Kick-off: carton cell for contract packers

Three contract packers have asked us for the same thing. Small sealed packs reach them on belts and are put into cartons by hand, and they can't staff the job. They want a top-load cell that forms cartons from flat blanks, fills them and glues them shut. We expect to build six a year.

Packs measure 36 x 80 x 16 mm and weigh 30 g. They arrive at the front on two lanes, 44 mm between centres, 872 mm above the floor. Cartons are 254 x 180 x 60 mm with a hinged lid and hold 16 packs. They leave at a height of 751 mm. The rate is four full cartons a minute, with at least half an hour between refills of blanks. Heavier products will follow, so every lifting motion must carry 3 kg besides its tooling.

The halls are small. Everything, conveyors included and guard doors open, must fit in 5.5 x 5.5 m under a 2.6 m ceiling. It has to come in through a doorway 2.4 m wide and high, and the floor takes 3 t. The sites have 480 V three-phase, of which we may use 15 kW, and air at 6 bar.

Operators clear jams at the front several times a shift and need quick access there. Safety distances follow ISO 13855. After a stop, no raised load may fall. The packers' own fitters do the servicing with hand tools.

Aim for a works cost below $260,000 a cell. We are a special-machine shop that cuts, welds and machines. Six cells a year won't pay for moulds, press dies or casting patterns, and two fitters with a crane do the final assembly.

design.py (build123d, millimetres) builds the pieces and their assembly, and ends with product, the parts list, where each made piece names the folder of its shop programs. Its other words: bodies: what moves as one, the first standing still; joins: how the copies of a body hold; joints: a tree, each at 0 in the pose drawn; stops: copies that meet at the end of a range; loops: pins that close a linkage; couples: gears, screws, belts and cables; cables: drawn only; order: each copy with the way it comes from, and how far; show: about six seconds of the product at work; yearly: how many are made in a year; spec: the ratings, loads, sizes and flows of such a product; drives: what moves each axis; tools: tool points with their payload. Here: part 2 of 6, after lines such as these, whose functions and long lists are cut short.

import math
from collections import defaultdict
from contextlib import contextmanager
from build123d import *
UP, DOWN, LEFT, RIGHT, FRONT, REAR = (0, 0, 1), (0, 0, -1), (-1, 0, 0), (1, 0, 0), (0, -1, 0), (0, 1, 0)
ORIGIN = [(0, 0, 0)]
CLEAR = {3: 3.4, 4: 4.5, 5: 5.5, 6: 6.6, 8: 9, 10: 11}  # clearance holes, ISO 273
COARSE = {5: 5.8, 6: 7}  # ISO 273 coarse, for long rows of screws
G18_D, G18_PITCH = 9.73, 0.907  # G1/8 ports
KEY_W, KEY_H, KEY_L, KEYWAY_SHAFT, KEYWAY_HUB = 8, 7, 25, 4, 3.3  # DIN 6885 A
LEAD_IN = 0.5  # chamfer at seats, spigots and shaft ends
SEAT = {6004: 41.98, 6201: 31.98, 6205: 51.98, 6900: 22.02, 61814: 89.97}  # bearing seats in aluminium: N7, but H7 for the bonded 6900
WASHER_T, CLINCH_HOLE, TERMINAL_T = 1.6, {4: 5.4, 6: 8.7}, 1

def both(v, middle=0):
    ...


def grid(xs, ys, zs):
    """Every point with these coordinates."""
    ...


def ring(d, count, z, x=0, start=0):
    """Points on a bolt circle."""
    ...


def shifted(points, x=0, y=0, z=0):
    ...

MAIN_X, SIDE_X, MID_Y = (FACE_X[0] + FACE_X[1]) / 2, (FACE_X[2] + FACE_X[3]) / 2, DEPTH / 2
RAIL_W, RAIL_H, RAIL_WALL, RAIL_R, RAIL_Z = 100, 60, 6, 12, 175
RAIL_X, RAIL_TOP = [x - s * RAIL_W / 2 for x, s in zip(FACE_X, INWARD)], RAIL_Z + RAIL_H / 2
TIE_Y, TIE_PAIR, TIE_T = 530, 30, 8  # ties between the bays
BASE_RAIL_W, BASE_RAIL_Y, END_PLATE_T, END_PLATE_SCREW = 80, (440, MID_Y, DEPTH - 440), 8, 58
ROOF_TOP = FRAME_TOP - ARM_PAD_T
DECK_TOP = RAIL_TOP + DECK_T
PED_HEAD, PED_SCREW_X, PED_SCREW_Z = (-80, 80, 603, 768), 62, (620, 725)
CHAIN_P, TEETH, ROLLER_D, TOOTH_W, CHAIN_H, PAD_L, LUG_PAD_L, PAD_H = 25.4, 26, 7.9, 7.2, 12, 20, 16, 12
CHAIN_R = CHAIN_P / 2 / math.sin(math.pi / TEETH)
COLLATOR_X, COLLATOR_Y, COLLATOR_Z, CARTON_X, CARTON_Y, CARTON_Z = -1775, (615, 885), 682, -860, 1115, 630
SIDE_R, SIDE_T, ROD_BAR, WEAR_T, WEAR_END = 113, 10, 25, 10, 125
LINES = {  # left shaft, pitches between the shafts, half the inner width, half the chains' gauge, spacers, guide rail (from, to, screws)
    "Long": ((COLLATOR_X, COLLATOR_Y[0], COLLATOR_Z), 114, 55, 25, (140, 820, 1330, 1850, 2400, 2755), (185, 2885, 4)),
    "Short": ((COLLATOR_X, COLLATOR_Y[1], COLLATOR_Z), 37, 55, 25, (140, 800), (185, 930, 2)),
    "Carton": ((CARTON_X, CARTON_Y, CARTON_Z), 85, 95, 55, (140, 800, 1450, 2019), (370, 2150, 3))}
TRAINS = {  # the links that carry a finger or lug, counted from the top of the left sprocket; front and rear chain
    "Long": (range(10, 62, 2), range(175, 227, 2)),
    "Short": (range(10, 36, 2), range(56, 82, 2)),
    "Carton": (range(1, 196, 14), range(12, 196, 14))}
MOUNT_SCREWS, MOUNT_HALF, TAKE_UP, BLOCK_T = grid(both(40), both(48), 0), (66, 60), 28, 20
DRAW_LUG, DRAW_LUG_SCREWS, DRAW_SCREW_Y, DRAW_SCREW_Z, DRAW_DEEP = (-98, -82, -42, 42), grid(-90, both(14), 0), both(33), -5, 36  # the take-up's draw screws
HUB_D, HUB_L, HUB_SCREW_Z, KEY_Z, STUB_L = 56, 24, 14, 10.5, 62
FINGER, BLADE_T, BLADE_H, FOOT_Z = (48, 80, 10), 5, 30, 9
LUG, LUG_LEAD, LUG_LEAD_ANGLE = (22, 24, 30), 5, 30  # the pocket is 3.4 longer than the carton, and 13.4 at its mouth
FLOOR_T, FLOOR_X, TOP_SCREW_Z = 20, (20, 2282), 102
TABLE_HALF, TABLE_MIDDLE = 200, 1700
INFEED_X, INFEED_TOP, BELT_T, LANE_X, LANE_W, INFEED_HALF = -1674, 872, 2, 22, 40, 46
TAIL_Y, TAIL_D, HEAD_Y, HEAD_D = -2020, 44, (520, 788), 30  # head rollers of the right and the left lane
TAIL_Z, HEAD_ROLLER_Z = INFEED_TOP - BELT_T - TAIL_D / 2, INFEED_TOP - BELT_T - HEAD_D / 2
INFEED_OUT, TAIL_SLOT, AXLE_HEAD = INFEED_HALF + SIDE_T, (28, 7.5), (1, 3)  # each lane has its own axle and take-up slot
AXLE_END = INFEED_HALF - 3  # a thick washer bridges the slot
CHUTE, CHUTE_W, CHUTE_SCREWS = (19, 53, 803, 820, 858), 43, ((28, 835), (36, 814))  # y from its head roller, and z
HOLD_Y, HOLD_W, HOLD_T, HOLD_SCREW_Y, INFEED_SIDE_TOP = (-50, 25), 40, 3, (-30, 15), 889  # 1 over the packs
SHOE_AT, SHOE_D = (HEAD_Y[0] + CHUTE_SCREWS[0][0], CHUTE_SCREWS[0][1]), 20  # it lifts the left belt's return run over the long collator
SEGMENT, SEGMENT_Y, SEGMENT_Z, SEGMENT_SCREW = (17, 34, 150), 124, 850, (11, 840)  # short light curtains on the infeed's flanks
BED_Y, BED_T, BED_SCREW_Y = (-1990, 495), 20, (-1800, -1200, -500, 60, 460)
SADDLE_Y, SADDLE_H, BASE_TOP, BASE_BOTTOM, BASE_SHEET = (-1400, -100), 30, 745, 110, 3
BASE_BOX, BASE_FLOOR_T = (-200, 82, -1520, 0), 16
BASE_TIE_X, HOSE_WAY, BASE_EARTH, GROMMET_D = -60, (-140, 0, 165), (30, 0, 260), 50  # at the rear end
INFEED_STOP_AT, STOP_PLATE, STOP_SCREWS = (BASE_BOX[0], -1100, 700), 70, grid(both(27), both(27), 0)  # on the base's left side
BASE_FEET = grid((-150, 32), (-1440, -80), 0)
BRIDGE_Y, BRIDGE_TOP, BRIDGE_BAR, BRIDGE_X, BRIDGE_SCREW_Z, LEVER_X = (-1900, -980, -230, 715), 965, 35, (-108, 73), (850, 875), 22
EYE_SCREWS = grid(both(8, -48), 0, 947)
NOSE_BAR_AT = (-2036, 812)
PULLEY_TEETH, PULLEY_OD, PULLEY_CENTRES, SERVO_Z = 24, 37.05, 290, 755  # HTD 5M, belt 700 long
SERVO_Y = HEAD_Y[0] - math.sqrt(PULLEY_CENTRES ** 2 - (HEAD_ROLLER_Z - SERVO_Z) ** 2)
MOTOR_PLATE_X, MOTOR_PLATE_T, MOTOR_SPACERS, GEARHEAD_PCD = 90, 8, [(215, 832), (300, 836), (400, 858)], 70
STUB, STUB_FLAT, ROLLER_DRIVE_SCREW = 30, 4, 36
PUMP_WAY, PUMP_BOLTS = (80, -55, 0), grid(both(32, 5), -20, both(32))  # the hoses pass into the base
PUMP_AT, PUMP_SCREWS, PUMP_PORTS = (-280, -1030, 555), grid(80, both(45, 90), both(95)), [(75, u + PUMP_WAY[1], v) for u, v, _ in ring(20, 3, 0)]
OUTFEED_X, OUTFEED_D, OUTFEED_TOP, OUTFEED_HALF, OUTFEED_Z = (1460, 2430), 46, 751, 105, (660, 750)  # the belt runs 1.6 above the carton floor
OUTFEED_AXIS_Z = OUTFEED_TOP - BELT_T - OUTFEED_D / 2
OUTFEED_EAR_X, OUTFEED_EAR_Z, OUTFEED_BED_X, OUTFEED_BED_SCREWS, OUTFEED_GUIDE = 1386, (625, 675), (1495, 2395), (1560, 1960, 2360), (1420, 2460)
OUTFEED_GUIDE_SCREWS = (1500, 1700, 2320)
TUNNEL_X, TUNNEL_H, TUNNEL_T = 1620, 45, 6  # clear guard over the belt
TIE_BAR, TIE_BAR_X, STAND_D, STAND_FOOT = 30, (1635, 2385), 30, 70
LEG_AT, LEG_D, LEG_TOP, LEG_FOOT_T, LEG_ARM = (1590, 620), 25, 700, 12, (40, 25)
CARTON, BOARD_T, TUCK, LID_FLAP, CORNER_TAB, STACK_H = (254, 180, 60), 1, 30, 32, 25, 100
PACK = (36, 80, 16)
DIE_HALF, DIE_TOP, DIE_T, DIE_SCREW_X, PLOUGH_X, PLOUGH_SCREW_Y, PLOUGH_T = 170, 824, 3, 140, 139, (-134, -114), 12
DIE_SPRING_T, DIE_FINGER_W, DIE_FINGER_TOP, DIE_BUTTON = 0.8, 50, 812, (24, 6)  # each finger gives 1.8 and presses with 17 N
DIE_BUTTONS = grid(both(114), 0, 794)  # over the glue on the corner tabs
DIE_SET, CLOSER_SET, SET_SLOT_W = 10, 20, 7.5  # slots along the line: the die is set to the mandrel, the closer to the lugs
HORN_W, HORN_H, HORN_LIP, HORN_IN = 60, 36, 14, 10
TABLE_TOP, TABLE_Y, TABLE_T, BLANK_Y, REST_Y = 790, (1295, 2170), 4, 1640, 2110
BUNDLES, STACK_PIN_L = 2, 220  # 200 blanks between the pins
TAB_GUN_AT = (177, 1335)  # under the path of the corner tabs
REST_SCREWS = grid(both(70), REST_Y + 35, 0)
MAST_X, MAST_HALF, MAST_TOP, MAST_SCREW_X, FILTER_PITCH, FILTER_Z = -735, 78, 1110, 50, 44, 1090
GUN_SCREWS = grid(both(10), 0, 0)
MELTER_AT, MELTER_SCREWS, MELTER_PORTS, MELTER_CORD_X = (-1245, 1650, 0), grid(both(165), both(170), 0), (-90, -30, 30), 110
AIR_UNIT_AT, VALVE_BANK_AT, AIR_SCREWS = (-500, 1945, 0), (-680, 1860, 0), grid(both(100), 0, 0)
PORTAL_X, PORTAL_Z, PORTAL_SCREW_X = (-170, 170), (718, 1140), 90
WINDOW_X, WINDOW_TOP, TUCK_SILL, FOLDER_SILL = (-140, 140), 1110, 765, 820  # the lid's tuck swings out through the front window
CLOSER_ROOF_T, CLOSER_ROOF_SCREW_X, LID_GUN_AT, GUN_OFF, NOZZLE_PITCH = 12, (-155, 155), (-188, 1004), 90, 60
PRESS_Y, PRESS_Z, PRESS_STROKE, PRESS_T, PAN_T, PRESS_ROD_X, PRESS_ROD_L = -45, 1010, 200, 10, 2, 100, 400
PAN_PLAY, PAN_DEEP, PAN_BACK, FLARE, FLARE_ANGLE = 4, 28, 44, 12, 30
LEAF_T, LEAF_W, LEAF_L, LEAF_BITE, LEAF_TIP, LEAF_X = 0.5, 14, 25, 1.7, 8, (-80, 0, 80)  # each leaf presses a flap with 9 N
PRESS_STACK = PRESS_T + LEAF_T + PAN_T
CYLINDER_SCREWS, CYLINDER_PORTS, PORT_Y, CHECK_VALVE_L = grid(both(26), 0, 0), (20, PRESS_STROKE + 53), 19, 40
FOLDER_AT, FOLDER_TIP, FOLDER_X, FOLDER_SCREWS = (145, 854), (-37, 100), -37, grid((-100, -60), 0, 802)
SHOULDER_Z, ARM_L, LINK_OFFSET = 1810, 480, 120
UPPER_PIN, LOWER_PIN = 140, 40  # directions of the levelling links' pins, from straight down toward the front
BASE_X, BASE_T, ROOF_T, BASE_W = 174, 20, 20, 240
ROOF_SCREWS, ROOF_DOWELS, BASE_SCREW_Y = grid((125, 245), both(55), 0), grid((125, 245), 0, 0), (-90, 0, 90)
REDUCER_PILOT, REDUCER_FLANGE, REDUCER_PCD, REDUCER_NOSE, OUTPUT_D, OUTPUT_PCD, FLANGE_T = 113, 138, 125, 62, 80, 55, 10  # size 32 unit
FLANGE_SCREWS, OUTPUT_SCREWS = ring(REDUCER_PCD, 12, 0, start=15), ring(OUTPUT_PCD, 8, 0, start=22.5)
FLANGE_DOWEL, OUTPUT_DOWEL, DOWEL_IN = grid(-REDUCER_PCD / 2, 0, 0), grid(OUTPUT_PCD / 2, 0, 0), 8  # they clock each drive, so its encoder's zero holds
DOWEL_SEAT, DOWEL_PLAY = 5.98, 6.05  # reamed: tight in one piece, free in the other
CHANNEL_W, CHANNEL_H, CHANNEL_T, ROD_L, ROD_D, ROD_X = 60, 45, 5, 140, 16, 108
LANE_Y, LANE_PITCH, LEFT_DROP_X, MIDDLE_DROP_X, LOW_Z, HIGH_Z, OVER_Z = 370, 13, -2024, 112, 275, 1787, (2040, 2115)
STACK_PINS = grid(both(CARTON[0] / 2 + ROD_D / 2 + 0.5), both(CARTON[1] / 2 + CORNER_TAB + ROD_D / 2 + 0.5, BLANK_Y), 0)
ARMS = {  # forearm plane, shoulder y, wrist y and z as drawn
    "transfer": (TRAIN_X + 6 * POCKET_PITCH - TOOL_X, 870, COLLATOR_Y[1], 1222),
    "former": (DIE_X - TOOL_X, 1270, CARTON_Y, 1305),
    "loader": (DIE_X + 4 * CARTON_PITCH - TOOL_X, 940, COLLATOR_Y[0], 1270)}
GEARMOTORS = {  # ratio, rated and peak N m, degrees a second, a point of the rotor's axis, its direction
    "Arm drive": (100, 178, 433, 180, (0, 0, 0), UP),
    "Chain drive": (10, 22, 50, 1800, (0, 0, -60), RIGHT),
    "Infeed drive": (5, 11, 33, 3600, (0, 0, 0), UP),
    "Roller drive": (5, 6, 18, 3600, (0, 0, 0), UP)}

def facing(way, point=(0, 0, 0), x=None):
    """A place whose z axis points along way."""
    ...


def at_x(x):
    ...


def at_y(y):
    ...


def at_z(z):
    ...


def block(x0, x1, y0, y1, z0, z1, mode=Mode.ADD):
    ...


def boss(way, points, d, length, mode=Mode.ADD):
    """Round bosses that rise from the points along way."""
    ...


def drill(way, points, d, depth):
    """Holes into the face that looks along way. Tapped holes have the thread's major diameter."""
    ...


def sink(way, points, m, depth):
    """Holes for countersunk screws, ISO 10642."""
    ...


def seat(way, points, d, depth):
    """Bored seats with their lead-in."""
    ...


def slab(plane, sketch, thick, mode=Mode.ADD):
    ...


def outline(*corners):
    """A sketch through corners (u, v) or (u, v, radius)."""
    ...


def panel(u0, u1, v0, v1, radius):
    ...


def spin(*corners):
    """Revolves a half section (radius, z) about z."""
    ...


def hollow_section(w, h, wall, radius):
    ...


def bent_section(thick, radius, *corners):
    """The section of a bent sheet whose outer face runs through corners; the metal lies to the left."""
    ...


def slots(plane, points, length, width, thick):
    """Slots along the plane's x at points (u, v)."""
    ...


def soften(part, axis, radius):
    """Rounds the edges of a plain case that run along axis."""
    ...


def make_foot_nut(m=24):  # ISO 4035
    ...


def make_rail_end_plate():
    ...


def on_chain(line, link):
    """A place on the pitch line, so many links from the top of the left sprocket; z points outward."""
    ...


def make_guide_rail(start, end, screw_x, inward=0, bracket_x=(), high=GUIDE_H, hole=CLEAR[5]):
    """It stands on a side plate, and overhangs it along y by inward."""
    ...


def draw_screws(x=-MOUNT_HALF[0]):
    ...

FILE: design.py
def make_idler_sprocket_ring():
    with BuildPart() as p:
        spin((15, -TOOTH_W / 2), (21, -TOOTH_W / 2), (21, 0), (24, 0), (24, 8), (21, 8), (21, HUB_L), (15, HUB_L))
        drill(REAR, grid(0, 21, HUB_SCREW_Z + 4), 6, 21)
    return p.part


def make_chain(line, k):
    """Straight side plates, rollers, and tapped attachments where fingers or lugs sit."""
    run = LINES[line][1]
    with BuildPart() as p:
        with BuildSketch(at_y(7), at_y(-4)):
            with Locations((run * CHAIN_P / 2, 0)):
                SlotCenterToCenter(run * CHAIN_P, 2 * CHAIN_R + CHAIN_H)
                SlotCenterToCenter(run * CHAIN_P, 2 * CHAIN_R - CHAIN_H, mode=Mode.SUBTRACT)
        extrude(amount=3)
        with Locations(*[on_chain(line, link) * Rot(X=90) for link in range(2 * run + TEETH)]):
            Cylinder(ROLLER_D / 2, 8)
        pads = [on_chain(line, link + 0.5) for link in TRAINS[line][k]]
        with Locations(*[pad * Pos(Z=(PAD_H + 5.2) / 2) for pad in pads]):
            Box(LUG_PAD_L if line == "Carton" else PAD_L, 16, PAD_H - 5.2)
        with Locations(*[pad * Pos(Z=PAD_H - 3.5) for pad in pads]):
            Cylinder(2, 7, mode=Mode.SUBTRACT)
    return p.part


def make_pocket_finger():
    """Screwed to one chain, it passes over the other."""
    long, wide, high = FINGER
    with BuildPart() as p:
        block(*both(long / 2), *both(wide / 2), 0, high)
        block(-long / 2, BLADE_T - long / 2, *both(wide / 2), high, high + BLADE_H)
        block(*both(PAD_L / 2 + 0.1), *both(wide / 2), 0, PAD_H - FOOT_Z, Mode.SUBTRACT)
        sink(UP, grid(0, -LINES["Long"][3], high), 4, high)
    return p.part


def make_carton_lug():
    long, wide, high = LUG
    x, shoulder = long / 2, high - LUG_LEAD / math.tan(math.radians(LUG_LEAD_ANGLE))
    with BuildPart() as p:
        slab(at_y(wide / 2), outline((-x, 0), (x, 0), (x, shoulder), (x - LUG_LEAD, high), (LUG_LEAD - x, high), (-x, shoulder)), wide)
        block(*both(LUG_PAD_L / 2 + 0.1), *both(wide / 2), 0, PAD_H - FOOT_Z, Mode.SUBTRACT)
        drill(UP, grid(0, 0, high), CLEAR[4], high)
        drill(UP, grid(0, 0, high), 8, high - 14)
    return p.part


def make_chain_drive_gear_case():
    """The flange's seat is z = 0; the motor lies along x."""
    axis = GEARMOTORS["Chain drive"][4]
    with BuildPart() as p:
        slab(at_z(-FLANGE_T), panel(*both(MOUNT_HALF[0]), *both(MOUNT_HALF[1]), 8), FLANGE_T)
        boss(DOWN, ORIGIN, 84, 108)
        boss(RIGHT, [axis], 78, 185)
        drill(UP, ORIGIN, 44.1, 108)
        drill(UP, grid(0, 0, -19.95), 56.1, 80.1)
        drill(RIGHT, shifted([axis], 185), 20, 185)
        slots(at_z(-FLANGE_T), [q[:2] for q in MOUNT_SCREWS], CLEAR[8] + TAKE_UP, CLEAR[8], FLANGE_T)
        drill(LEFT, draw_screws(), 5, DRAW_DEEP)
    return p.part


def make_chain_drive_output():
    with BuildPart() as p:
        spin((12.5, -106), (22, -106), (22, -100), (28, -100), (28, -20), (22, -20), (22, -2), (12.5, -2))
        block(0, 12.5 + KEYWAY_HUB, *both(KEY_W / 2), -106, 0, Mode.SUBTRACT)
    return p.part


def servo_case(place, side, length):
    """A square servo along the place's z: stator housing, encoder cap and hybrid socket."""
    with BuildPart() as p:
        with BuildSketch() as s:
            Rectangle(side, side)
            chamfer(s.vertices(), side / 9)
        extrude(amount=0.82 * length)
        boss(UP, ORIGIN, 0.8 * side, length)
        block(-9, 9, -side / 2 - 20, 0, 0.68 * length, 0.78 * length)
        drill(DOWN, ORIGIN, 14.1, 0.9 * length)
        drill(DOWN, grid(0, 0, 0.15 * length - 0.05), side / 2 + 1, 0.55 * length + 0.1)
    return p.part.moved(place)


def servo_rotor(place, side, length, pinion):
    with BuildPart() as p:
        spin((0, -pinion), (7, -pinion), (7, 0.15 * length), (side / 4, 0.15 * length), (side / 4, 0.7 * length), (7, 0.7 * length), (7, 0.88 * length), (0, 0.88 * length))
    return p.part.moved(place)


def make_chain_drive_motor():
    with BuildPart() as p:
        add(servo_case(facing(RIGHT, (185, 0, -60), DOWN), 96, 255))
    return p.part


def make_chain_drive_rotor():
    with BuildPart() as p:
        add(servo_rotor(facing(RIGHT, (185, 0, -60)), 96, 255, 156.9))
    return p.part


# Belt conveyors: drawn about their middle plane, at their true heights
def loop_section(thick, *wheels):
    """A belt that runs clockwise round wheels (u, v, radius). One that bears on its outer face has a negative radius."""
    normals = [math.atan2(v1 - v0, u1 - u0) + math.acos((r0 - r1) / math.hypot(u1 - u0, v1 - v0)) for (u0, v0, r0), (u1, v1, r1) in zip(wheels, wheels[1:] + wheels[:1])]
    with BuildSketch() as s:
        for more, mode in ((thick, Mode.ADD), (0, Mode.SUBTRACT)):
            arcs = []
            for k, (u, v, r) in enumerate(wheels):
                wrap = (normals[k] - normals[k - 1]) % math.tau - math.tau * (r > 0)
                arcs.append([(u + (r + more) * math.cos(a), v + (r + more) * math.sin(a)) for a in (normals[k - 1] + t * wrap for t in (0, 0.5, 1))])
            with BuildLine():
                for k, arc in enumerate(arcs):
                    Line(arcs[k - 1][2], arc[0])
                    ThreePointArc(*arc)
            make_face(mode=mode)
    return s.sketch


def make_infeed_cover():
    x0, x1, y0, y1 = BASE_BOX
    with BuildPart() as p:
        slab(at_y(y1), bent_section(BASE_SHEET, 3, (x1, BASE_TOP), (x0, BASE_TOP), (x0, BASE_BOTTOM)), y1 - y0)
        drill(UP, grid(both(15), SADDLE_Y, BASE_TOP), CLINCH_HOLE[6], BASE_SHEET)
        drill(LEFT, shifted(PUMP_SCREWS, *PUMP_AT), CLINCH_HOLE[6], BASE_SHEET)
        drill(LEFT, [plus(PUMP_AT, PUMP_WAY)], GROMMET_D, BASE_SHEET)
        drill(LEFT, [INFEED_STOP_AT], 32, BASE_SHEET)
        drill(LEFT, [plus(INFEED_STOP_AT, (0, u, v)) for u, v, _ in STOP_SCREWS], CLINCH_HOLE[4], BASE_SHEET)
    return p.part


def make_infeed_wall():
    _, x1, y0, y1 = BASE_BOX
    with BuildPart() as p:
        block(x1 - BASE_SHEET, x1, y0, y1, BASE_BOTTOM, BASE_TOP - BASE_SHEET)
    return p.part


def make_infeed_end(rear=False):
    x0, x1, top = BASE_BOX[0] + BASE_SHEET, BASE_BOX[1] - BASE_SHEET, BASE_TOP - BASE_SHEET
    with BuildPart() as p:
        slab(at_y(0), outline((x0, BASE_BOTTOM), (x1, BASE_BOTTOM), (x1, top), (x0, top, 3)), BASE_SHEET)
        if rear:
            drill(REAR, [HOSE_WAY], GROMMET_D, BASE_SHEET)
            drill(REAR, [BASE_EARTH], 6, BASE_SHEET)
            drill(REAR, grid(BASE_TIE_X, 0, RAIL_Z), 12, BASE_SHEET)  # vent
    return p.part


def make_infeed_rear_end():
    return make_infeed_end(rear=True)


def make_infeed_tie():
    """It holds the narrow base upright and in line with the collators."""
    long = BASE_RAIL_Y[0] - BASE_RAIL_W / 2 - END_PLATE_T
    with BuildPart() as p:
        slab(at_y(long), hollow_section(BASE_RAIL_W, RAIL_H, RAIL_WALL, RAIL_R), long)
    return p.part


def make_infeed_tie_plate():
    return make_rail_end_plate()


def make_base_grommet():
    return make_grommet(BASE_SHEET)


def make_infeed_floor():
    with BuildPart() as p:
        slab(at_z(BASE_BOTTOM - BASE_FLOOR_T), panel(*BASE_BOX, 1), BASE_FLOOR_T)
        drill(UP, shifted(BASE_FEET, z=BASE_BOTTOM), 16, BASE_FLOOR_T)
    return p.part


def make_small_foot():
    with BuildPart() as p:
        spin((0, 0), (40, 0), (40, 6), (14, 22), (8, 22), (8, 125), (0, 125))
    return p.part


def make_small_foot_nut():
    return make_foot_nut(16)


def make_infeed_saddle():
    with BuildPart() as p:
        block(*both(INFEED_HALF), -20, 20, 0, SADDLE_H)
        drill(UP, grid(both(15), 0, SADDLE_H), CLEAR[6], SADDLE_H)
        for way in (LEFT, RIGHT):
            drill(way, grid(way[0] * INFEED_HALF, 0, SADDLE_H / 2), 6, 20)
    return p.part


def chute_screws(x, head):
    return [(x, head + y, z) for y, z in CHUTE_SCREWS]


def segment_screws(x):
    return grid(x, both(SEGMENT_SCREW[0], SEGMENT_Y), SEGMENT_SCREW[1])


def make_infeed_side_plate():
    """It arches over the long collator's blades."""
    low, arch, top, (first, end) = CHUTE[2], 839, INFEED_SIDE_TOP, (y + 46 for y in HEAD_Y)
    ears = [c for y in SADDLE_Y for c in ((y - 70, low, 10), (y - 40, BASE_TOP + 2, 10), (y + 40, BASE_TOP + 2, 10), (y + 70, low, 10))]
    with BuildPart() as p:
        slab(at_x(0), outline((TAIL_Y - 30, low, 6), *ears, (first, low, 6), (first, arch, 6), (715, arch, 10), (755, low, 10), (end, low, 6), (end, top, 6),
                              (TAIL_Y + 70, top, 20), (TAIL_Y + 30, INFEED_TOP - 4, 20), (TAIL_Y - 30, INFEED_TOP - 4, 10)), SIDE_T)
        drill(LEFT, grid(0, HEAD_Y, HEAD_ROLLER_Z), SEAT[6900], SIDE_T)
        slots(at_x(0), [(TAIL_Y - 4, TAIL_Z)], *TAIL_SLOT, SIDE_T)
        drill(LEFT, grid(0, BED_SCREW_Y, INFEED_TOP - BELT_T - BED_T / 2), COARSE[6], SIDE_T)
        drill(LEFT, grid(0, SADDLE_Y, BASE_TOP + SADDLE_H / 2), CLEAR[6], SIDE_T)
        drill(LEFT, [(0, *NOSE_BAR_AT)], CLEAR[5], SIDE_T)
        drill(LEFT, grid(0, BRIDGE_Y, BRIDGE_SCREW_Z) + grid(0, both(ROLLER_DRIVE_SCREW, HEAD_Y[1]), HEAD_ROLLER_Z), 5, SIDE_T)
        drill(LEFT, [(0, *q) for q in MOTOR_SPACERS], 6, SIDE_T)
        drill(LEFT, chute_screws(0, HEAD_Y[0]) + chute_screws(0, HEAD_Y[1]), CLEAR[4], SIDE_T)
        drill(LEFT, segment_screws(0), 4, SIDE_T)
        drill(UP, grid(SIDE_T / 2, [head + y for head in HEAD_Y for y in HOLD_SCREW_Y], top), 4, 12)
    return p.part


def make_pack_chute():
    """It fills the gap from the head roller to the pocket, so that the pack's tail slides in after its nose."""
    near, far, low, knee, high = CHUTE
    with BuildPart() as p:
        slab(at_x(0), outline((near, low), (far, low), (far, knee), (near + 2, high), (near, high)), CHUTE_W)
        drill(LEFT, chute_screws(0, 0), 4, 14)
        drill(RIGHT, chute_screws(CHUTE_W, 0), 4, 14)
    return p.part


def make_pack_hold_down():
    """It keeps the pack level until its tail leaves the roller; at 0.8 m/s it then flies flat into the pocket. Four holes, for left and right."""
    start, end = HOLD_Y
    with BuildPart() as p:
        slab(at_x(-HOLD_W / 2), bent_section(HOLD_T, HOLD_T, (start - 14, 8), (start, 0), (end, 0)), HOLD_W)
        drill(DOWN, grid(both((HOLD_W - SIDE_T) / 2), HOLD_SCREW_Y, 0), CLEAR[4], HOLD_T)
    return p.part


def make_return_shoe():
    with BuildPart() as p:
        boss(UP, ORIGIN, SHOE_D, CHUTE_W)
        drill(DOWN, ORIGIN, 4, 18)
    return p.part


def make_curtain_segment():
    """Its back lies on x = 0."""
    thick, wide, high = SEGMENT
    with BuildPart() as p:
        block(0, thick, *both(wide / 2), *both(high / 2, SEGMENT_Z))
        soften(p, Axis.Z, 2)
        block(thick - 1, thick, -5, 5, *both(high / 2 - 2, SEGMENT_Z), Mode.SUBTRACT)
        drill(LEFT, shifted(segment_screws(0), y=-SEGMENT_Y), CLEAR[4], thick)
    return p.part


def make_infeed_bed():
    with BuildPart() as p:
        block(*both(INFEED_HALF), *BED_Y, -BED_T, 0)
        for way in (LEFT, RIGHT):
            drill(way, grid(way[0] * INFEED_HALF, BED_SCREW_Y, -BED_T / 2), 6, 20)
    return p.part


def make_nose_bar():
    with BuildPart() as p:
        block(*both(INFEED_HALF), -12, 12, -8, 8)
        for way in (LEFT, RIGHT):
            drill(way, grid(way[0] * INFEED_HALF, 0, 0), 5, 18)
    return p.part


def make_head_roller(half, barrel, d):
    """Rims track the belt; the journals take two 6900; the stub with its flat points to +z."""
    r = 10.008 / 2  # 10 m5
    c, end, rim, (low, high) = LEAD_IN, half + SIDE_T + STUB, d / 2 + 1.5, barrel
    with BuildPart() as p:
        spin((0, -half - 6), (r - c, -half - 6), (r, c - half - 6), (r, -half), (6.5, -half), (6.5, low), (rim, low), (rim, low + 1.5), (d / 2, low + 1.5), (d / 2, high - 1.5),
             (rim, high - 1.5), (rim, high), (6.5, high), (6.5, half), (r, half), (r, half + 7), (4.99, half + 9), (4.99, end - c), (4.99 - c, end), (0, end))
        block(STUB_FLAT, 6, -6, 6, half + SIDE_T, end, Mode.SUBTRACT)
    return p.part


def make_first_head_roller():
    return make_head_roller(INFEED_HALF, both(LANE_W / 2 + 1.8, LANE_X), HEAD_D)


def make_second_head_roller():
    return make_head_roller(INFEED_HALF, both(LANE_W / 2 + 1.8, -LANE_X), HEAD_D)


def make_outfeed_head_roller():
    return make_head_roller(OUTFEED_HALF, both(OUTFEED_HALF - 6.2), OUTFEED_D)


def make_infeed_axle():
    """A stub from the middle plane to one side plate; its head keeps the idler on."""
    (low, high), c = AXLE_HEAD, LEAD_IN
    with BuildPart() as p:
        spin((0, low), (8 - c, low), (8, low + c), (8, high), (5.99, high), (5.99, AXLE_END - c), (5.99 - c, AXLE_END), (0, AXLE_END))
        drill(UP, grid(0, 0, AXLE_END), 6, 20)
    return p.part


def make_axle_washer():
    with BuildPart() as p:
        boss(UP, ORIGIN, 28, INFEED_HALF - AXLE_END)
        drill(DOWN, ORIGIN, CLEAR[6], INFEED_HALF - AXLE_END)
    return p.part


def make_outfeed_axle():
    half, c = OUTFEED_HALF, LEAD_IN
    with BuildPart() as p:
        spin((0, -half), (6 - c, -half), (6, c - half), (6, half - c), (6 - c, half), (0, half))  # bright bar, 12 h9
        drill(UP, grid(0, 0, half), 6, 20)
        drill(DOWN, grid(0, 0, -half), 6, 20)
    return p.part


def make_infeed_idler_hub(low=AXLE_HEAD[1] + 0.3, high=AXLE_END):
    with BuildPart() as p:
        spin((6, low), (9, low), (9, low + 6), (12, low + 6), (12, high - 6), (9, high - 6), (9, high), (6, high))
    return p.part


def make_infeed_idler(low=AXLE_HEAD[1] + 0.3, high=AXLE_END, start=AXLE_HEAD[0], end=AXLE_END - 0.7, d=TAIL_D):
    with BuildPart() as p:
        spin((9.05, start), (d / 2, start), (d / 2, end), (9.05, end), (9.05, high - 5.95), (12.05, high - 5.95), (12.05, low + 5.95), (9.05, low + 5.95))
    return p.part


def make_outfeed_idler_hub():
    return make_infeed_idler_hub(*both(OUTFEED_HALF))


def make_outfeed_idler():
    return make_infeed_idler(*both(OUTFEED_HALF), *both(OUTFEED_HALF - 2), OUTFEED_D)


def make_first_infeed_belt(head=HEAD_Y[0], shoes=()):
    with BuildPart() as p:
        slab(at_x(-LANE_W / 2), loop_section(BELT_T, (TAIL_Y, TAIL_Z, TAIL_D / 2), (head, HEAD_ROLLER_Z, HEAD_D / 2), *shoes), LANE_W)
    return p.part


def make_second_infeed_belt():
    return make_first_infeed_belt(HEAD_Y[1], [(*SHOE_AT, -SHOE_D / 2 - BELT_T)])


def make_outfeed_belt():
    with BuildPart() as p:
        slab(at_y(OUTFEED_HALF - 8), loop_section(BELT_T, *[(x, OUTFEED_AXIS_Z, OUTFEED_D / 2) for x in OUTFEED_X]), 2 * OUTFEED_HALF - 16)
    return p.part


def make_timing_belt():
    with BuildPart() as p:
        slab(at_x(-7.5), loop_section(1.8, (SERVO_Y, SERVO_Z, PULLEY_OD / 2), (HEAD_Y[0], HEAD_ROLLER_Z, PULLEY_OD / 2)), 15)
    return p.part


def make_roller_pulley(bore=10):
    with BuildPart() as p:
        with BuildSketch(at_z(9.5)):
            Circle(PULLEY_OD / 2)
            with PolarLocations(PULLEY_OD / 2 - 0.5, PULLEY_TEETH):
                Circle(1.55, mode=Mode.SUBTRACT)
        extrude(amount=17)
        boss(UP, grid(0, 0, (8, 26.5)), 42, 1.5)
        boss(UP, ORIGIN, 27, 8)
        drill(DOWN, ORIGIN, bore, 28)
        drill(RIGHT, grid(13.5, 0, 4), 5, 13.5)
    return p.part


def make_motor_pulley():
    return make_roller_pulley(14)


def make_motor_plate():
    """Its slots tension the toothed belt, which it also covers."""
    with BuildPart() as p:
        slab(at_x(0), outline((SERVO_Y - 58, SERVO_Z - 56, 12), (SERVO_Y + 60, SERVO_Z - 56, 12), (HEAD_Y[0] + 26, 818, 12), (HEAD_Y[0] + 26, 884, 12), (SERVO_Y - 58, 884, 12)), MOTOR_PLATE_T)
        drill(LEFT, [(0, SERVO_Y, SERVO_Z)], 50.4, MOTOR_PLATE_T)
        drill(LEFT, [(0, SERVO_Y + u, SERVO_Z + v) for u, v, _ in ring(GEARHEAD_PCD, 4, 0, start=65)], CLEAR[6], MOTOR_PLATE_T)
        slots(at_x(0), MOTOR_SPACERS, CLEAR[6] + 8, CLEAR[6], MOTOR_PLATE_T)
    return p.part


def make_motor_spacer():
    with BuildPart() as p:
        boss(UP, ORIGIN, 22, MOTOR_PLATE_X - INFEED_OUT)
        drill(DOWN, ORIGIN, CLEAR[6], MOTOR_PLATE_X - INFEED_OUT)
    return p.part


def make_infeed_drive_gear_case():
    """The flange's seat is z = 0; the motor lies along +z."""
    with BuildPart() as p:
        spin((7.05, -5), (25, -5), (25, 0), (50, 0, 3), (50, 58), (8, 58), (8, 40.05), (20.05, 40.05), (20.05, 9.95), (7.05, 9.95))
        drill(DOWN, ring(GEARHEAD_PCD, 4, 0, start=65), 6, 16)
    return p.part


def make_infeed_drive_adapter():
    with BuildPart() as p:
        slab(at_z(58), panel(*both(54), *both(54), 8), 36)
        drill(DOWN, grid(0, 0, 58), 16, 36)
    return p.part

def make_infeed_drive_output():
    end = INFEED_OUT + 2 - MOTOR_PLATE_X - MOTOR_PLATE_T
    with BuildPart() as p:
        spin((0, end), (6.99, end), (6.99, 10), (20, 10), (20, 40), (0, 40))
        block(6, 8, -8, 8, end, -10, Mode.SUBTRACT)
    return p.part


def make_infeed_drive_motor():
    with BuildPart() as p:
        add(servo_case(Pos(Z=94), 104, 205))
    return p.part


def make_infeed_drive_rotor():
    with BuildPart() as p:
        add(servo_rotor(Pos(Z=94), 104, 205, 53.9))
    return p.part


def make_roller_drive_gear_case():
    with BuildPart() as p:
        slab(at_z(0), panel(*both(ROLLER_DRIVE_SCREW + 8), *both(21), 8), 8)
        boss(UP, ORIGIN, 54, 62)
        drill(DOWN, ORIGIN, 20.1, 62)
        drill(DOWN, grid(0, 0, 11.95), 32.1, 32.1)
        drill(DOWN, grid(both(ROLLER_DRIVE_SCREW), 0, 0), CLEAR[5], 8)
    return p.part


def make_roller_drive_output():
    with BuildPart() as p:
        spin((5, 1), (10, 1), (10, 12), (16, 12), (16, 44), (0, 44), (0, STUB + 2), (5, STUB + 2))
        block(STUB_FLAT + 0.02, 6, -4, 4, 1, STUB + 2)
    return p.part


def make_roller_drive_motor():
    with BuildPart() as p:
        add(servo_case(Pos(Z=62), 58, 125))
    return p.part


def make_roller_drive_rotor():
    with BuildPart() as p:
        add(servo_rotor(Pos(Z=62), 58, 125, 17.9))
    return p.part


def make_bridge():
    (x0, x1), under, low = BRIDGE_X, BRIDGE_TOP - BRIDGE_BAR, 815
    with BuildPart() as p:
        slab(at_y(5), outline((x0, low, 2), (x0 + 20, low, 2), (x0 + 20, 838, 3), (-INFEED_OUT, 838), (-INFEED_OUT, 862), (x0 + 20, 862, 3), (x0 + 20, under, 3), (INFEED_OUT, under, 3),
                              (INFEED_OUT, low, 2), (x1, low, 2), (x1, BRIDGE_TOP, 2), (x0, BRIDGE_TOP, 2)), 10)
        drill(LEFT, grid(x0, 0, BRIDGE_SCREW_Z[0]), CLEAR[5], -x0 - INFEED_OUT)
        drill(RIGHT, grid(x1, 0, BRIDGE_SCREW_Z), CLEAR[5], x1 - INFEED_OUT)
        drill(UP, grid(LEVER_X, 0, BRIDGE_TOP), 6, 18)
        drill(FRONT, shifted(EYE_SCREWS, y=-5), 4, 10)
    return p.part


def make_guide_hanger():
    with BuildPart() as p:
        slab(at_x(-8), bent_section(3, 3, (12, BRIDGE_TOP + 3), (-20, BRIDGE_TOP + 3), (-20, INFEED_TOP + 23)), 58)
        slots(at_z(BRIDGE_TOP), [(LEVER_X, 0)], 30, CLEAR[6], 3)
    return p.part


def make_lane_guide():
    with BuildPart() as p:
        block(-1.5, 1.5, TAIL_Y + 40, BRIDGE_Y[3] + 25, INFEED_TOP + 3, INFEED_TOP + 23)
    return p.part


def make_photo_eye():
    with BuildPart() as p:
        block(-64, -32, -14, 0, 925, 962)
        soften(p, Axis.Y, 3)
        boss(UP, grid(-48, -7, 962), 10, 16)
        drill(FRONT, shifted(EYE_SCREWS, y=-14), CLEAR[4], 14)
    return p.part


def make_pump_motor():
    """Its axis is y; the foot lies on the infeed's cover."""
    with BuildPart() as p:
        boss(REAR, grid(0, -20, 0), 136, 190)
        boss(REAR, grid(0, 165, 0), 154, 50)
        fillet(p.edges().sort_by(Axis.Y)[-1], 18)
        block(-112, -50, 20, 120, -44, 42)
        block(74, 80, 25, 155, -110, 110)
        block(40, 74, 35, 145, -50, 50)
        boss(FRONT, PUMP_BOLTS, 6, 12)
        drill(RIGHT, PUMP_SCREWS, CLEAR[6], 6)
    return p.part


def make_pump_housing():
    with BuildPart() as p:
        boss(FRONT, grid(10, -20, 0), 118, 70)
        fillet(p.edges().sort_by(Axis.Y)[0], 26)
        for x in range(-2, 3):
            block(*both(2, 20 + 12 * x), -120, -30, 20, 68 - 2 * x * x)
        boss(FRONT, grid(22, -85, 0), 48, 110)
        boss(FRONT, grid(22, -190, 0), 60, 14)
        drill(FRONT, grid(22, -204, 0), 42, 60)
        boss(LEFT, PUMP_PORTS, 14, 30)
        drill(REAR, PUMP_BOLTS, 6, 14)
    return p.part


def make_outfeed_side_plate():
    (low, top), ear = OUTFEED_Z, OUTFEED_EAR_X
    with BuildPart() as p:
        slab(at_y(0), outline((ear - 16, OUTFEED_EAR_Z[0] - 16, 8), (ear + 30, OUTFEED_EAR_Z[0] - 16, 8), (ear + 80, low, 10), (OUTFEED_X[1] + 48, low, 20), (OUTFEED_X[1] + 48, top, 8), (ear - 16, top, 8)), SIDE_T)
        drill(REAR, grid(OUTFEED_X[1], 0, OUTFEED_AXIS_Z), SEAT[6900], SIDE_T)
        slots(at_y(0), [(OUTFEED_X[0], OUTFEED_AXIS_Z)], *TAIL_SLOT, SIDE_T)
        drill(REAR, grid(ear, 0, OUTFEED_EAR_Z), CLEAR[6], SIDE_T)
        drill(REAR, grid(OUTFEED_BED_SCREWS, 0, OUTFEED_TOP - BELT_T - 10), CLEAR[5], SIDE_T)
        drill(REAR, grid(both(ROLLER_DRIVE_SCREW, OUTFEED_X[1]), 0, OUTFEED_AXIS_Z), 5, SIDE_T)
        drill(UP, grid(OUTFEED_GUIDE_SCREWS, -SIDE_T / 2, top), 5, 21)
        drill(DOWN, grid(LEG_AT[0], -SIDE_T / 2, low), 6, 18)
        drill(REAR, grid([x for m in TIE_BAR_X for x in both(8, m)], 0, low + TIE_BAR / 2), CLEAR[5], SIDE_T)
    return p.part


def make_outfeed_bed():
    with BuildPart() as p:
        block(*OUTFEED_BED_X, *both(OUTFEED_HALF), -20, 0)
        for way in (FRONT, REAR):
            drill(way, grid(OUTFEED_BED_SCREWS, way[1] * OUTFEED_HALF, -10), 5, 18)
    return p.part


def make_outfeed_guide():
    return make_guide_rail(*OUTFEED_GUIDE, OUTFEED_GUIDE_SCREWS)


def make_outfeed_tie_bar():
    """One closes the gap under the belt at the door, the other rests on the stand."""
    with BuildPart() as p:
        block(*both(TIE_BAR / 2), *both(OUTFEED_HALF), 0, TIE_BAR)
        for way in (FRONT, REAR):
            drill(way, grid(both(8), way[1] * OUTFEED_HALF, TIE_BAR / 2), 5, 16)
        sink(UP, grid(0, 0, TIE_BAR), 8, TIE_BAR)
    return p.part


def make_outfeed_stand():
    with BuildPart() as p:
        boss(UP, grid(0, 0, STAND_FOOT), STAND_D, OUTFEED_Z[0] - STAND_FOOT)
        drill(UP, grid(0, 0, OUTFEED_Z[0]), 8, 22)
        drill(DOWN, grid(0, 0, STAND_FOOT), 16, 75)
    return p.part


def make_tunnel_side():
    return make_guide_rail(TUNNEL_X, OUTFEED_GUIDE[1], OUTFEED_GUIDE_SCREWS[1:], high=TUNNEL_H)


def make_tunnel_roof():
    with BuildPart() as p:
        slab(at_z(0), panel(TUNNEL_X, OUTFEED_GUIDE[1], *both(OUTFEED_HALF + SIDE_T + 5), 6), TUNNEL_T)
        drill(DOWN, grid(OUTFEED_GUIDE_SCREWS[1:], both(OUTFEED_HALF + SIDE_T / 2), 0), CLEAR[5], TUNNEL_T)
    return p.part


def make_leg_foot():
    x, y = RAIL_X[3] - LEG_AT[0], MID_Y - TIE_Y - LEG_AT[1]
    with BuildPart() as p:
        slab(at_z(0), panel(x - 22, 25, -25, y + TIE_PAIR + 20, 6), LEG_FOOT_T)
        drill(DOWN, grid(x, both(TIE_PAIR, y), 0), CLEAR[6], LEG_FOOT_T)
        sink(DOWN, ORIGIN, 8, LEG_FOOT_T)
    return p.part


def make_outfeed_leg():
    with BuildPart() as p:
        boss(UP, ORIGIN, LEG_D, LEG_TOP - RAIL_TOP - LEG_FOOT_T)
        drill(DOWN, ORIGIN, 8, 26)
    return p.part


def make_leg_arm():
    (wide, high), start, middle = LEG_ARM, -LEG_D / 2 - 13, CARTON_Y - LEG_AT[1]
    with BuildPart() as p:
        block(*both(wide / 2), start, middle + OUTFEED_HALF + 20, -high, 0)
        drill(UP, ORIGIN, LEG_D + 0.4, high)
        drill(FRONT, grid(0, start, -high / 2), 6, -start)
        drill(UP, grid(0, both(OUTFEED_HALF + SIDE_T / 2, middle), 0), CLEAR[6], high)
    return p.part


def make_gap_eye():
    return make_photo_eye()


# Cartons and stations
def make_carton():
    long, wide, high = CARTON
    x, lid = long / 2, high + wide
    with BuildPart() as p:
        block(*both(x), *both(wide / 2), 0, high)
        block(*both(x - BOARD_T), *both(wide / 2 - BOARD_T), BOARD_T, high, Mode.SUBTRACT)
        half = [(x, high), (x, high + 5), (x + LID_FLAP, high + 15), (x + LID_FLAP, lid - 10), (x, lid - 5), (x, lid + TUCK)]
        slab(at_y(wide / 2), outline(*half, *[(-u, v) for u, v in half[::-1]]), BOARD_T)
    return p.part


def make_blank_stack():
    long, wide, high = CARTON
    x, y, lid = long / 2, wide / 2, wide / 2 + high
    half = [(x, -y - high), (x, -y), (x + 2, -y), (x + 2, -y - CORNER_TAB), (x + high, -y - CORNER_TAB), (x + high, y + CORNER_TAB), (x + 2, y + CORNER_TAB), (x + 2, y), (x, y),
            (x, lid + 5), (x + LID_FLAP, lid + 15), (x + LID_FLAP, lid + wide - 10), (x, lid + wide - 5), (x, lid + wide + TUCK)]
    with BuildPart() as p:
        slab(at_z(0), outline(*half, *[(-u, v) for u, v in half[::-1]]), STACK_H)
    return p.part


def make_pack():
    with BuildPart() as p:
        block(*both(PACK[0] / 2), *both(PACK[1] / 2), 0, PACK[2])
        soften(p, Axis.Z, 3)
    return p.part


def make_die_wall():
    """On its way down the blank meets the horns, which raise its tabs, then the ploughs, which raise its end walls, then this bend."""
    inner = -LINES["Carton"][2] + DIE_SPRING_T + DIE_T
    with BuildPart() as p:
        slab(at_x(-DIE_HALF), bent_section(DIE_T, DIE_T, (inner, CARTON_Z + TOP_SCREW_Z - 10), (inner, DIE_TOP), (inner - 53, DIE_TOP)), 2 * DIE_HALF)
        drill(REAR, grid(both(DIE_SCREW_X), inner, CARTON_Z + TOP_SCREW_Z), CLEAR[6], DIE_T)
        drill(REAR, shifted(DIE_BUTTONS, y=inner), DIE_BUTTON[0] + 3, DIE_T)
        drill(UP, grid(both(PLOUGH_X), PLOUGH_SCREW_Y, DIE_TOP), CLEAR[5], DIE_T)
    return p.part


def make_die_spring():
    """Clamped behind the die wall, it presses two buttons through it: they squeeze the glued corners on the mandrel."""
    screw_z, clamped = CARTON_Z + TOP_SCREW_Z, CARTON_Z + SIDE_R
    near, far = both(DIE_FINGER_W / 2, DIE_BUTTONS[1][0])
    half = [(DIE_HALF, screw_z - 10, 2), (DIE_HALF, clamped, 2), (far, clamped, 5), (far, DIE_FINGER_TOP, 5), (near, DIE_FINGER_TOP, 5), (near, clamped, 5)]
    with BuildPart() as p:
        slab(at_y(DIE_SPRING_T), outline(*half, *[(-u, v, r) for u, v, r in half[::-1]]), DIE_SPRING_T)
        drill(FRONT, grid(both(DIE_SCREW_X), 0, screw_z), CLEAR[6], DIE_SPRING_T)
        drill(FRONT, DIE_BUTTONS, CLEAR[5], DIE_SPRING_T)
    return p.part


def make_die_button():
    d, high = DIE_BUTTON
    with BuildPart() as p:
        spin((0, -9), (2.5, -9), (2.5, 0), (d / 2, 0), (d / 2, 2.5), (d / 2 - 6, high, 4), (0, high))
    return p.part


def make_die_plough(end=70):
    with BuildPart() as p:
        slab(at_z(0), panel(-10, 10, PLOUGH_SCREW_Y[0] - 10, end, 3), PLOUGH_T)
        drill(DOWN, grid(0, PLOUGH_SCREW_Y, 0), CLEAR[5], PLOUGH_T)
    return p.part


def make_horn_spacer():
    """The rear horns stand on these: the open lid leaves between them and the ploughs' ends."""
    return make_die_plough(-CARTON[1] / 2 - 2)


def make_tab_horn():
    """Its lip turns a corner tab up, and its face holds the tab square while the end wall rises. Four holes, for left and right."""
    face = -CARTON[1] / 2 - 2
    with BuildPart() as p:
        slab(at_x(-HORN_W / 2), bent_section(DIE_T, DIE_T, (PLOUGH_SCREW_Y[0] - 10, 0), (face, 0), (face, HORN_H), (face - HORN_LIP, HORN_H + HORN_LIP)), HORN_W)
        drill(DOWN, grid(both(HORN_W / 2 - HORN_IN), PLOUGH_SCREW_Y, 0), CLEAR[5], DIE_T)
    return p.part


def make_magazine_table():
    low = PED_HEAD[2]
    with BuildPart() as p:
        slab(at_y(TABLE_Y[1]), bent_section(TABLE_T, TABLE_T, (TABLE_HALF, low), (TABLE_HALF, TABLE_TOP), (-TABLE_HALF, TABLE_TOP), (-TABLE_HALF, low)), TABLE_Y[1] - TABLE_Y[0])
        for way in (LEFT, RIGHT):
            drill(way, grid(way[0] * TABLE_HALF, both(PED_SCREW_X, TABLE_MIDDLE), PED_SCREW_Z), CLEAR[8], TABLE_T)
        slots(at_z(TABLE_TOP - TABLE_T), [q[:2] for q in STACK_PINS], CLEAR[5] + DIE_SET, CLEAR[5], TABLE_T)
        drill(UP, grid(both(TAB_GUN_AT[0]), both(10, TAB_GUN_AT[1]), TABLE_TOP), CLEAR[5], TABLE_T)
        drill(UP, shifted(REST_SCREWS, z=TABLE_TOP), CLEAR[6], TABLE_T)
    return p.part


def make_stack_pin():
    with BuildPart() as p:
        boss(UP, ORIGIN, ROD_D, STACK_PIN_L)
        drill(DOWN, ORIGIN, 5, 18)
    return p.part


def make_back_rest():
    with BuildPart() as p:
        slab(at_x(-100), bent_section(TABLE_T, TABLE_T, (REST_Y, 400), (REST_Y, 0), (REST_Y + 55, 0)), 200)
        drill(DOWN, REST_SCREWS, CLEAR[6], TABLE_T)
    return p.part


def make_glue_mast():
    low = COLLATOR_Z + TOP_SCREW_Z
    with BuildPart() as p:
        slab(at_y(SIDE_T), panel(*both(MAST_HALF), low - 14, MAST_TOP, 6), SIDE_T)
        slab(at_y(SIDE_T), panel(*both(MAST_HALF - 16), low + 50, FILTER_Z - 16, 8), SIDE_T, Mode.SUBTRACT)
        drill(FRONT, grid(both(MAST_SCREW_X), 0, low), CLEAR[6], SIDE_T)
        drill(FRONT, [q for k in (-1, 0, 1) for q in shifted(GUN_SCREWS, k * FILTER_PITCH, 0, FILTER_Z)], CLEAR[5], SIDE_T)
    return p.part


def make_glue_filter():
    """It hangs by its back at y = 0; glue enters on top and leaves below."""
    with BuildPart() as p:
        block(-18, 18, 0, 50, -70, 14)
        soften(p, Axis.Y, 3)
        boss(DOWN, grid(0, 28, -70), 32, 110)
        boss(DOWN, grid(0, 28, -180), 20, 50)
        boss(UP, grid(0, 28, 14), 20, 12)
        drill(FRONT, GUN_SCREWS, 5, 14)
    return p.part


def make_tab_gun():
    """It stands on two spacers and jets upward; its inlet looks along x."""
    with BuildPart() as p:
        block(-15, 15, -22, 22, 0, 70)
        soften(p, Axis.Z, 3)
        boss(UP, grid(-3, 0, 70), 22, 42)
        boss(UP, grid(-5, 0, 112), 6, 12)
        boss(RIGHT, grid(15, 0, 35), 20, 14)
        drill(DOWN, grid(0, both(10), 0), 5, 18)
    return p.part


def make_lid_gun():
    """As the carton passes, the upper nozzle wets the lid's tuck and the lower one its two flaps."""
    with BuildPart() as p:
        block(-18, 18, 0, 40, -NOZZLE_PITCH - 16, 16)
        soften(p, Axis.Y, 3)
        boss(REAR, grid(0, 40, (0, -NOZZLE_PITCH)), 22, 22)
        boss(REAR, grid(0, 62, (0, -NOZZLE_PITCH)), 6, 12)
        boss(FRONT, grid(0, 0, -NOZZLE_PITCH), 20, 14)
        drill(FRONT, GUN_SCREWS, 5, 14)
    return p.part


def make_gun_spacer():
    with BuildPart() as p:
        boss(UP, ORIGIN, 16, GUN_OFF)
        drill(DOWN, ORIGIN, 8, GUN_OFF)
    return p.part


def make_glue_melter():
    with BuildPart() as p:
        block(-145, 145, -220, 220, 0, 340)
        soften(p, Axis.Y, 16)
        block(-180, 180, -190, 190, 0, 6)
        block(-110, 110, -20, 190, 340, 372)
        block(-100, 100, -226, -220, 190, 300)
        boss(REAR, grid(MELTER_PORTS, 220, 70), 24, 20)
        boss(REAR, grid(MELTER_CORD_X, 220, LOW_Z - DECK_TOP), 24, 20)
        drill(DOWN, MELTER_SCREWS, CLEAR[6], 6)
    return p.part


def make_air_unit():
    with BuildPart() as p:
        block(-115, 115, -30, 30, 0, 6)
        block(-85, 85, 20, 30, 6, 190)
        block(-85, 85, -30, 20, 130, 190)
        boss(DOWN, grid((-56, 0), -5, 130), 44, 95)
        boss(UP, grid((0, 56), -5, 190), 36, 45)
        drill(DOWN, AIR_SCREWS, CLEAR[6], 6)
    return p.part


def make_valve_bank():
    with BuildPart() as p:
        block(-115, 115, -45, 45, 0, 6)
        block(-85, 85, -45, 45, 6, 36)
        for k in range(8):
            block(*both(9, 20 * k - 70), -40, 40, 36, 80)
        drill(DOWN, AIR_SCREWS, CLEAR[6], 6)
    return p.part


def make_portal(sill, ear=()):
    (x0, x1), (z0, z1) = PORTAL_X, PORTAL_Z
    with BuildPart() as p:
        slab(at_y(0), outline((x0, z0, 3), (x1, z0, 3), (x1, z1, 3), (x0, z1, 3), *ear), SIDE_T)
        slab(at_y(0), panel(*WINDOW_X, sill, WINDOW_TOP, 8), SIDE_T, Mode.SUBTRACT)
        slots(at_y(0), [(x, CARTON_Z + TOP_SCREW_Z) for x in both(PORTAL_SCREW_X)], SET_SLOT_W + CLOSER_SET, SET_SLOT_W, SIDE_T)
        drill(UP, grid(CLOSER_ROOF_SCREW_X, -SIDE_T / 2, z1), 6, 20)
        if ear:
            drill(REAR, shifted(GUN_SCREWS, LID_GUN_AT[0], 0, LID_GUN_AT[1]), CLEAR[5], SIDE_T)
        else:
            drill(REAR, FOLDER_SCREWS, 6, SIDE_T)
    return p.part


def make_closer_portal():
    x0, (x, z) = PORTAL_X[0], LID_GUN_AT
    return make_portal(TUCK_SILL, [(x0, z + 16, 3), (x - 18, z + 16, 3), (x - 18, z - 16, 3), (x0, z - 16, 3)])


def make_folder_portal():
    return make_portal(FOLDER_SILL)


def make_closer_roof():
    out = LINES["Carton"][2] + SIDE_T
    with BuildPart() as p:
        slab(at_z(0), panel(*PORTAL_X, *both(out + SIDE_T + 7), 6), CLOSER_ROOF_T)
        drill(DOWN, grid(CLOSER_ROOF_SCREW_X, both(out + SIDE_T / 2), 0), CLEAR[6], CLOSER_ROOF_T)
        drill(DOWN, grid(both(PRESS_ROD_X), PRESS_Y, 0), 16, CLOSER_ROOF_T)
        drill(DOWN, grid(0, PRESS_Y, 0), 14, CLOSER_ROOF_T)
        drill(DOWN, shifted(CYLINDER_SCREWS, y=PRESS_Y), 6, CLOSER_ROOF_T)
    return p.part


def make_guide_bush():
    with BuildPart() as p:
        spin((6.04, -24), (7.5, -24), (8.03, -23), (8.03, 0), (11, 0), (11, 16), (6.04, 16))
    return p.part


def make_press_rod():
    with BuildPart() as p:
        boss(UP, ORIGIN, 12, PRESS_ROD_L)
        drill(DOWN, ORIGIN, 6, 20)
    return p.part


def make_press_plate():
    with BuildPart() as p:
        slab(at_z(0), panel(*both(CARTON[0] / 2 - 3), *both(42), 5), PRESS_T)
        sink(DOWN, grid((-PRESS_ROD_X, 0, PRESS_ROD_X), 0, 0), 6, PRESS_T)
    return p.part


def flap_faces():
    """The outer faces of the folded end flaps and tuck, from the press's axis."""
    return CARTON[0] / 2 + BOARD_T, CARTON[1] / 2 + PRESS_Y + BOARD_T


def flared(out, z, length):
    """A corner and the end of the lip that leans outward from it."""
    return (out, z), (out + length * math.sin(math.radians(FLARE_ANGLE)), z - length * math.cos(math.radians(FLARE_ANGLE)))


def make_tucker_pan():
    """Its three flared flanges wipe the lid's flaps down."""
    t, (x, y) = PAN_T, (v + PAN_PLAY + PAN_T for v in flap_faces())
    flange = lambda out, side: [(side * u, v) for u, v in ((out, t), *flared(out, -PAN_DEEP, FLARE))]
    with BuildPart() as p:
        slab(at_y(PAN_BACK), bent_section(t, t, *flange(x, 1)[::-1], *flange(x, -1)), PAN_BACK + y - 3 * t)
        slab(at_x(3 * t - x), bent_section(t, t, (PAN_BACK, t), *flange(y, -1)), 2 * x - 6 * t)
        drill(UP, grid((-PRESS_ROD_X, 0, PRESS_ROD_X), 0, t), CLEAR[6], t)
    return p.part


def make_tucker_spring():
    """Five leaves inside the pan press the flaps on the walls while the glue sets."""
    t, (x, y) = LEAF_T, flap_faces()
    leaf = lambda face, side: [(side * u, v) for u, v in ((face + PAN_PLAY - 1, t), *flared(face - LEAF_BITE + t, -LEAF_L, LEAF_TIP))]
    with BuildPart() as p:
        slab(at_z(0), panel(*both(LEAF_X[-1] + 30), 8 - y, 15, 4), t)
        slab(at_y(LEAF_W / 2), bent_section(t, 4 * t, *leaf(x, 1)[::-1], *leaf(x, -1)), LEAF_W)
        for at in LEAF_X:
            slab(at_x(at - LEAF_W / 2), bent_section(t, 4 * t, (0, t), *leaf(y, -1)), LEAF_W)
        drill(UP, grid((-PRESS_ROD_X, 0, PRESS_ROD_X), 0, t), CLEAR[6], t)
    return p.part


def make_press_cylinder():
    with BuildPart() as p:
        slab(at_z(0), panel(*both(36), *both(18), 6), 8)
        cap = PRESS_STROKE + 35
        spin((0, 0), (16, 0), (16, 30), (14, 30), (14, cap), (16, cap), (16, cap + 32), (8, cap + 32), (8, cap + 48), (0, cap + 48))
        boss(REAR, grid(0, 0, CYLINDER_PORTS), 14, PORT_Y)
        drill(REAR, grid(0, PORT_Y, CYLINDER_PORTS[0]), G18_D, 6)
        drill(DOWN, grid(0, 0, 25), 25, PRESS_STROKE + 15)
        drill(DOWN, ORIGIN, 12.1, 25)
        drill(DOWN, CYLINDER_SCREWS, CLEAR[6], 8)
    return p.part


def make_press_piston():
    end = PRESS_Z + PRESS_STACK - PORTAL_Z[1] - CLOSER_ROOF_T
    with BuildPart() as p:
        boss(UP, grid(0, 0, end), 12, 25 + PRESS_STROKE - end)
        boss(UP, grid(0, 0, 25 + PRESS_STROKE), 24.9, 15)
        drill(DOWN, grid(0, 0, end), 6, 18)
    return p.part


def make_check_valve():
    """It shuts the air in under the piston until the upper line opens it, so the press stays up when the air is vented."""
    with BuildPart() as p:
        spin((0, -5.5), (G18_D / 2, -5.5), (G18_D / 2, 0), (8, 0), (8, CHECK_VALVE_L - 10), (6, CHECK_VALVE_L - 10), (6, CHECK_VALVE_L), (0, CHECK_VALVE_L))
        boss(REAR, grid(0, 0, CHECK_VALVE_L / 2), 10, 14)  # pilot port
    return p.part


def make_folder_actuator():
    """Its axis is x; the foot lies on the rear portal."""
    drop = FOLDER_SCREWS[0][2] - FOLDER_AT[1]
    with BuildPart() as p:
        block(-115, FOLDER_X - 8, -30, 30, -30, 30)
        soften(p, Axis.X, 4)
        block(-115, FOLDER_X - 8, -30, -22, drop - 12, -20)
        drill(RIGHT, grid(FOLDER_X - 8, 0, 0), 16.1, 60)
        drill(RIGHT, grid(FOLDER_X - 19.95, 0, 0), 40.1, 36.1)
        drill(FRONT, shifted(FOLDER_SCREWS, y=-30, z=-FOLDER_AT[1]), CLEAR[6], 8)
    return p.part


def make_folder_vane():
    with BuildPart() as p:
        boss(LEFT, grid(FOLDER_X, 0, 0), 36, 7.5)
        boss(LEFT, grid(FOLDER_X, 0, 0), 16, 66)
        boss(LEFT, grid(FOLDER_X - 20, 0, 0), 40, 36)
        drill(RIGHT, grid(FOLDER_X, both(12), 0), 4, 7.5)
    return p.part


def make_folder_arm():
    (u, v), t = FOLDER_TIP, 8
    long, slant = math.hypot(u, v), math.degrees(math.atan2(v, u))
    with BuildPart() as p:
        with BuildSketch(at_x(0)):
            Circle(21)
            with Locations((u / 2, v / 2)):
                SlotCenterToCenter(long, 15, rotation=slant)
        extrude(amount=t)
        drill(LEFT, grid(0, both(12), 0), CLEAR[4], t)
        drill(LEFT, [(0, u, v)], CLEAR[5], t)
    return p.part


def make_folder_bar():
    with BuildPart() as p:
        boss(UP, ORIGIN, 12, 130)
        drill(DOWN, ORIGIN, 5, 18)
    return p.part


# Two-axis arms: each link lies along x from its upper joint, whose axis is z
def polar(length, angle):
    """(y, z) of an arm angle: from straight down toward the front."""
    return -length * math.sin(math.radians(angle)), -length * math.cos(math.radians(angle))


def arm_angles(name, y, z):
    """Directions of upper arm and forearm that bring the wrist to y, z."""
    dy, dz = y - ARMS[name][1], z - SHOULDER_Z
    aim, half = math.degrees(math.atan2(-dy, -dz)), math.degrees(math.acos(math.hypot(dy, dz) / (2 * ARM_L)))
    return aim + half, aim - half


def link_outline(first_d, second_d, first_deep, second_deep, blend):
    with BuildSketch() as s:
        Polygon((0, -first_deep / 2), (ARM_L, -second_deep / 2), (ARM_L, second_deep / 2), (0, first_deep / 2), align=None)
        Circle(first_d / 2)
        with Locations((ARM_L, 0)):
            Circle(second_d / 2)
        fillet([v for v in s.vertices() if 0 < v.X < ARM_L and abs(v.Y) > 1], blend)
    return s.sketch


def make_arm_roof():
    with BuildPart() as p:
        slab(at_z(-ROOF_T), panel(105, 265, *both(BASE_W / 2), 10), ROOF_T)
        drill(UP, ROOF_SCREWS, 10, ROOF_T)
        drill(UP, ROOF_DOWELS, DOWEL_SEAT, ROOF_T)
        sink(UP, grid(BASE_X + BASE_T / 2, BASE_SCREW_Y, 0), 10, ROOF_T)
    return p.part


def make_shoulder_plate():
    """Its top edge is milled square in the set-up that bores the seat."""
    high = ROOF_TOP - ROOF_T - SHOULDER_Z
    with BuildPart() as p:
        slab(at_z(0), outline((-BASE_W / 2, high), (-BASE_W / 2, 60, 40), (-66, -80, 40), (66, -80, 40), (BASE_W / 2, 60, 40), (BASE_W / 2, high)), BASE_T)
        seat(UP, grid(0, 0, BASE_T), REDUCER_PILOT, BASE_T)
        drill(UP, shifted(FLANGE_SCREWS, z=BASE_T), 6, BASE_T)
        drill(DOWN, FLANGE_DOWEL, DOWEL_SEAT, BASE_T)
        drill(DOWN, [(*polar(LINK_OFFSET, UPPER_PIN), 0)], 10, BASE_T)
        drill(REAR, grid(BASE_SCREW_Y, high, BASE_T / 2), 10, 30)
    return p.part
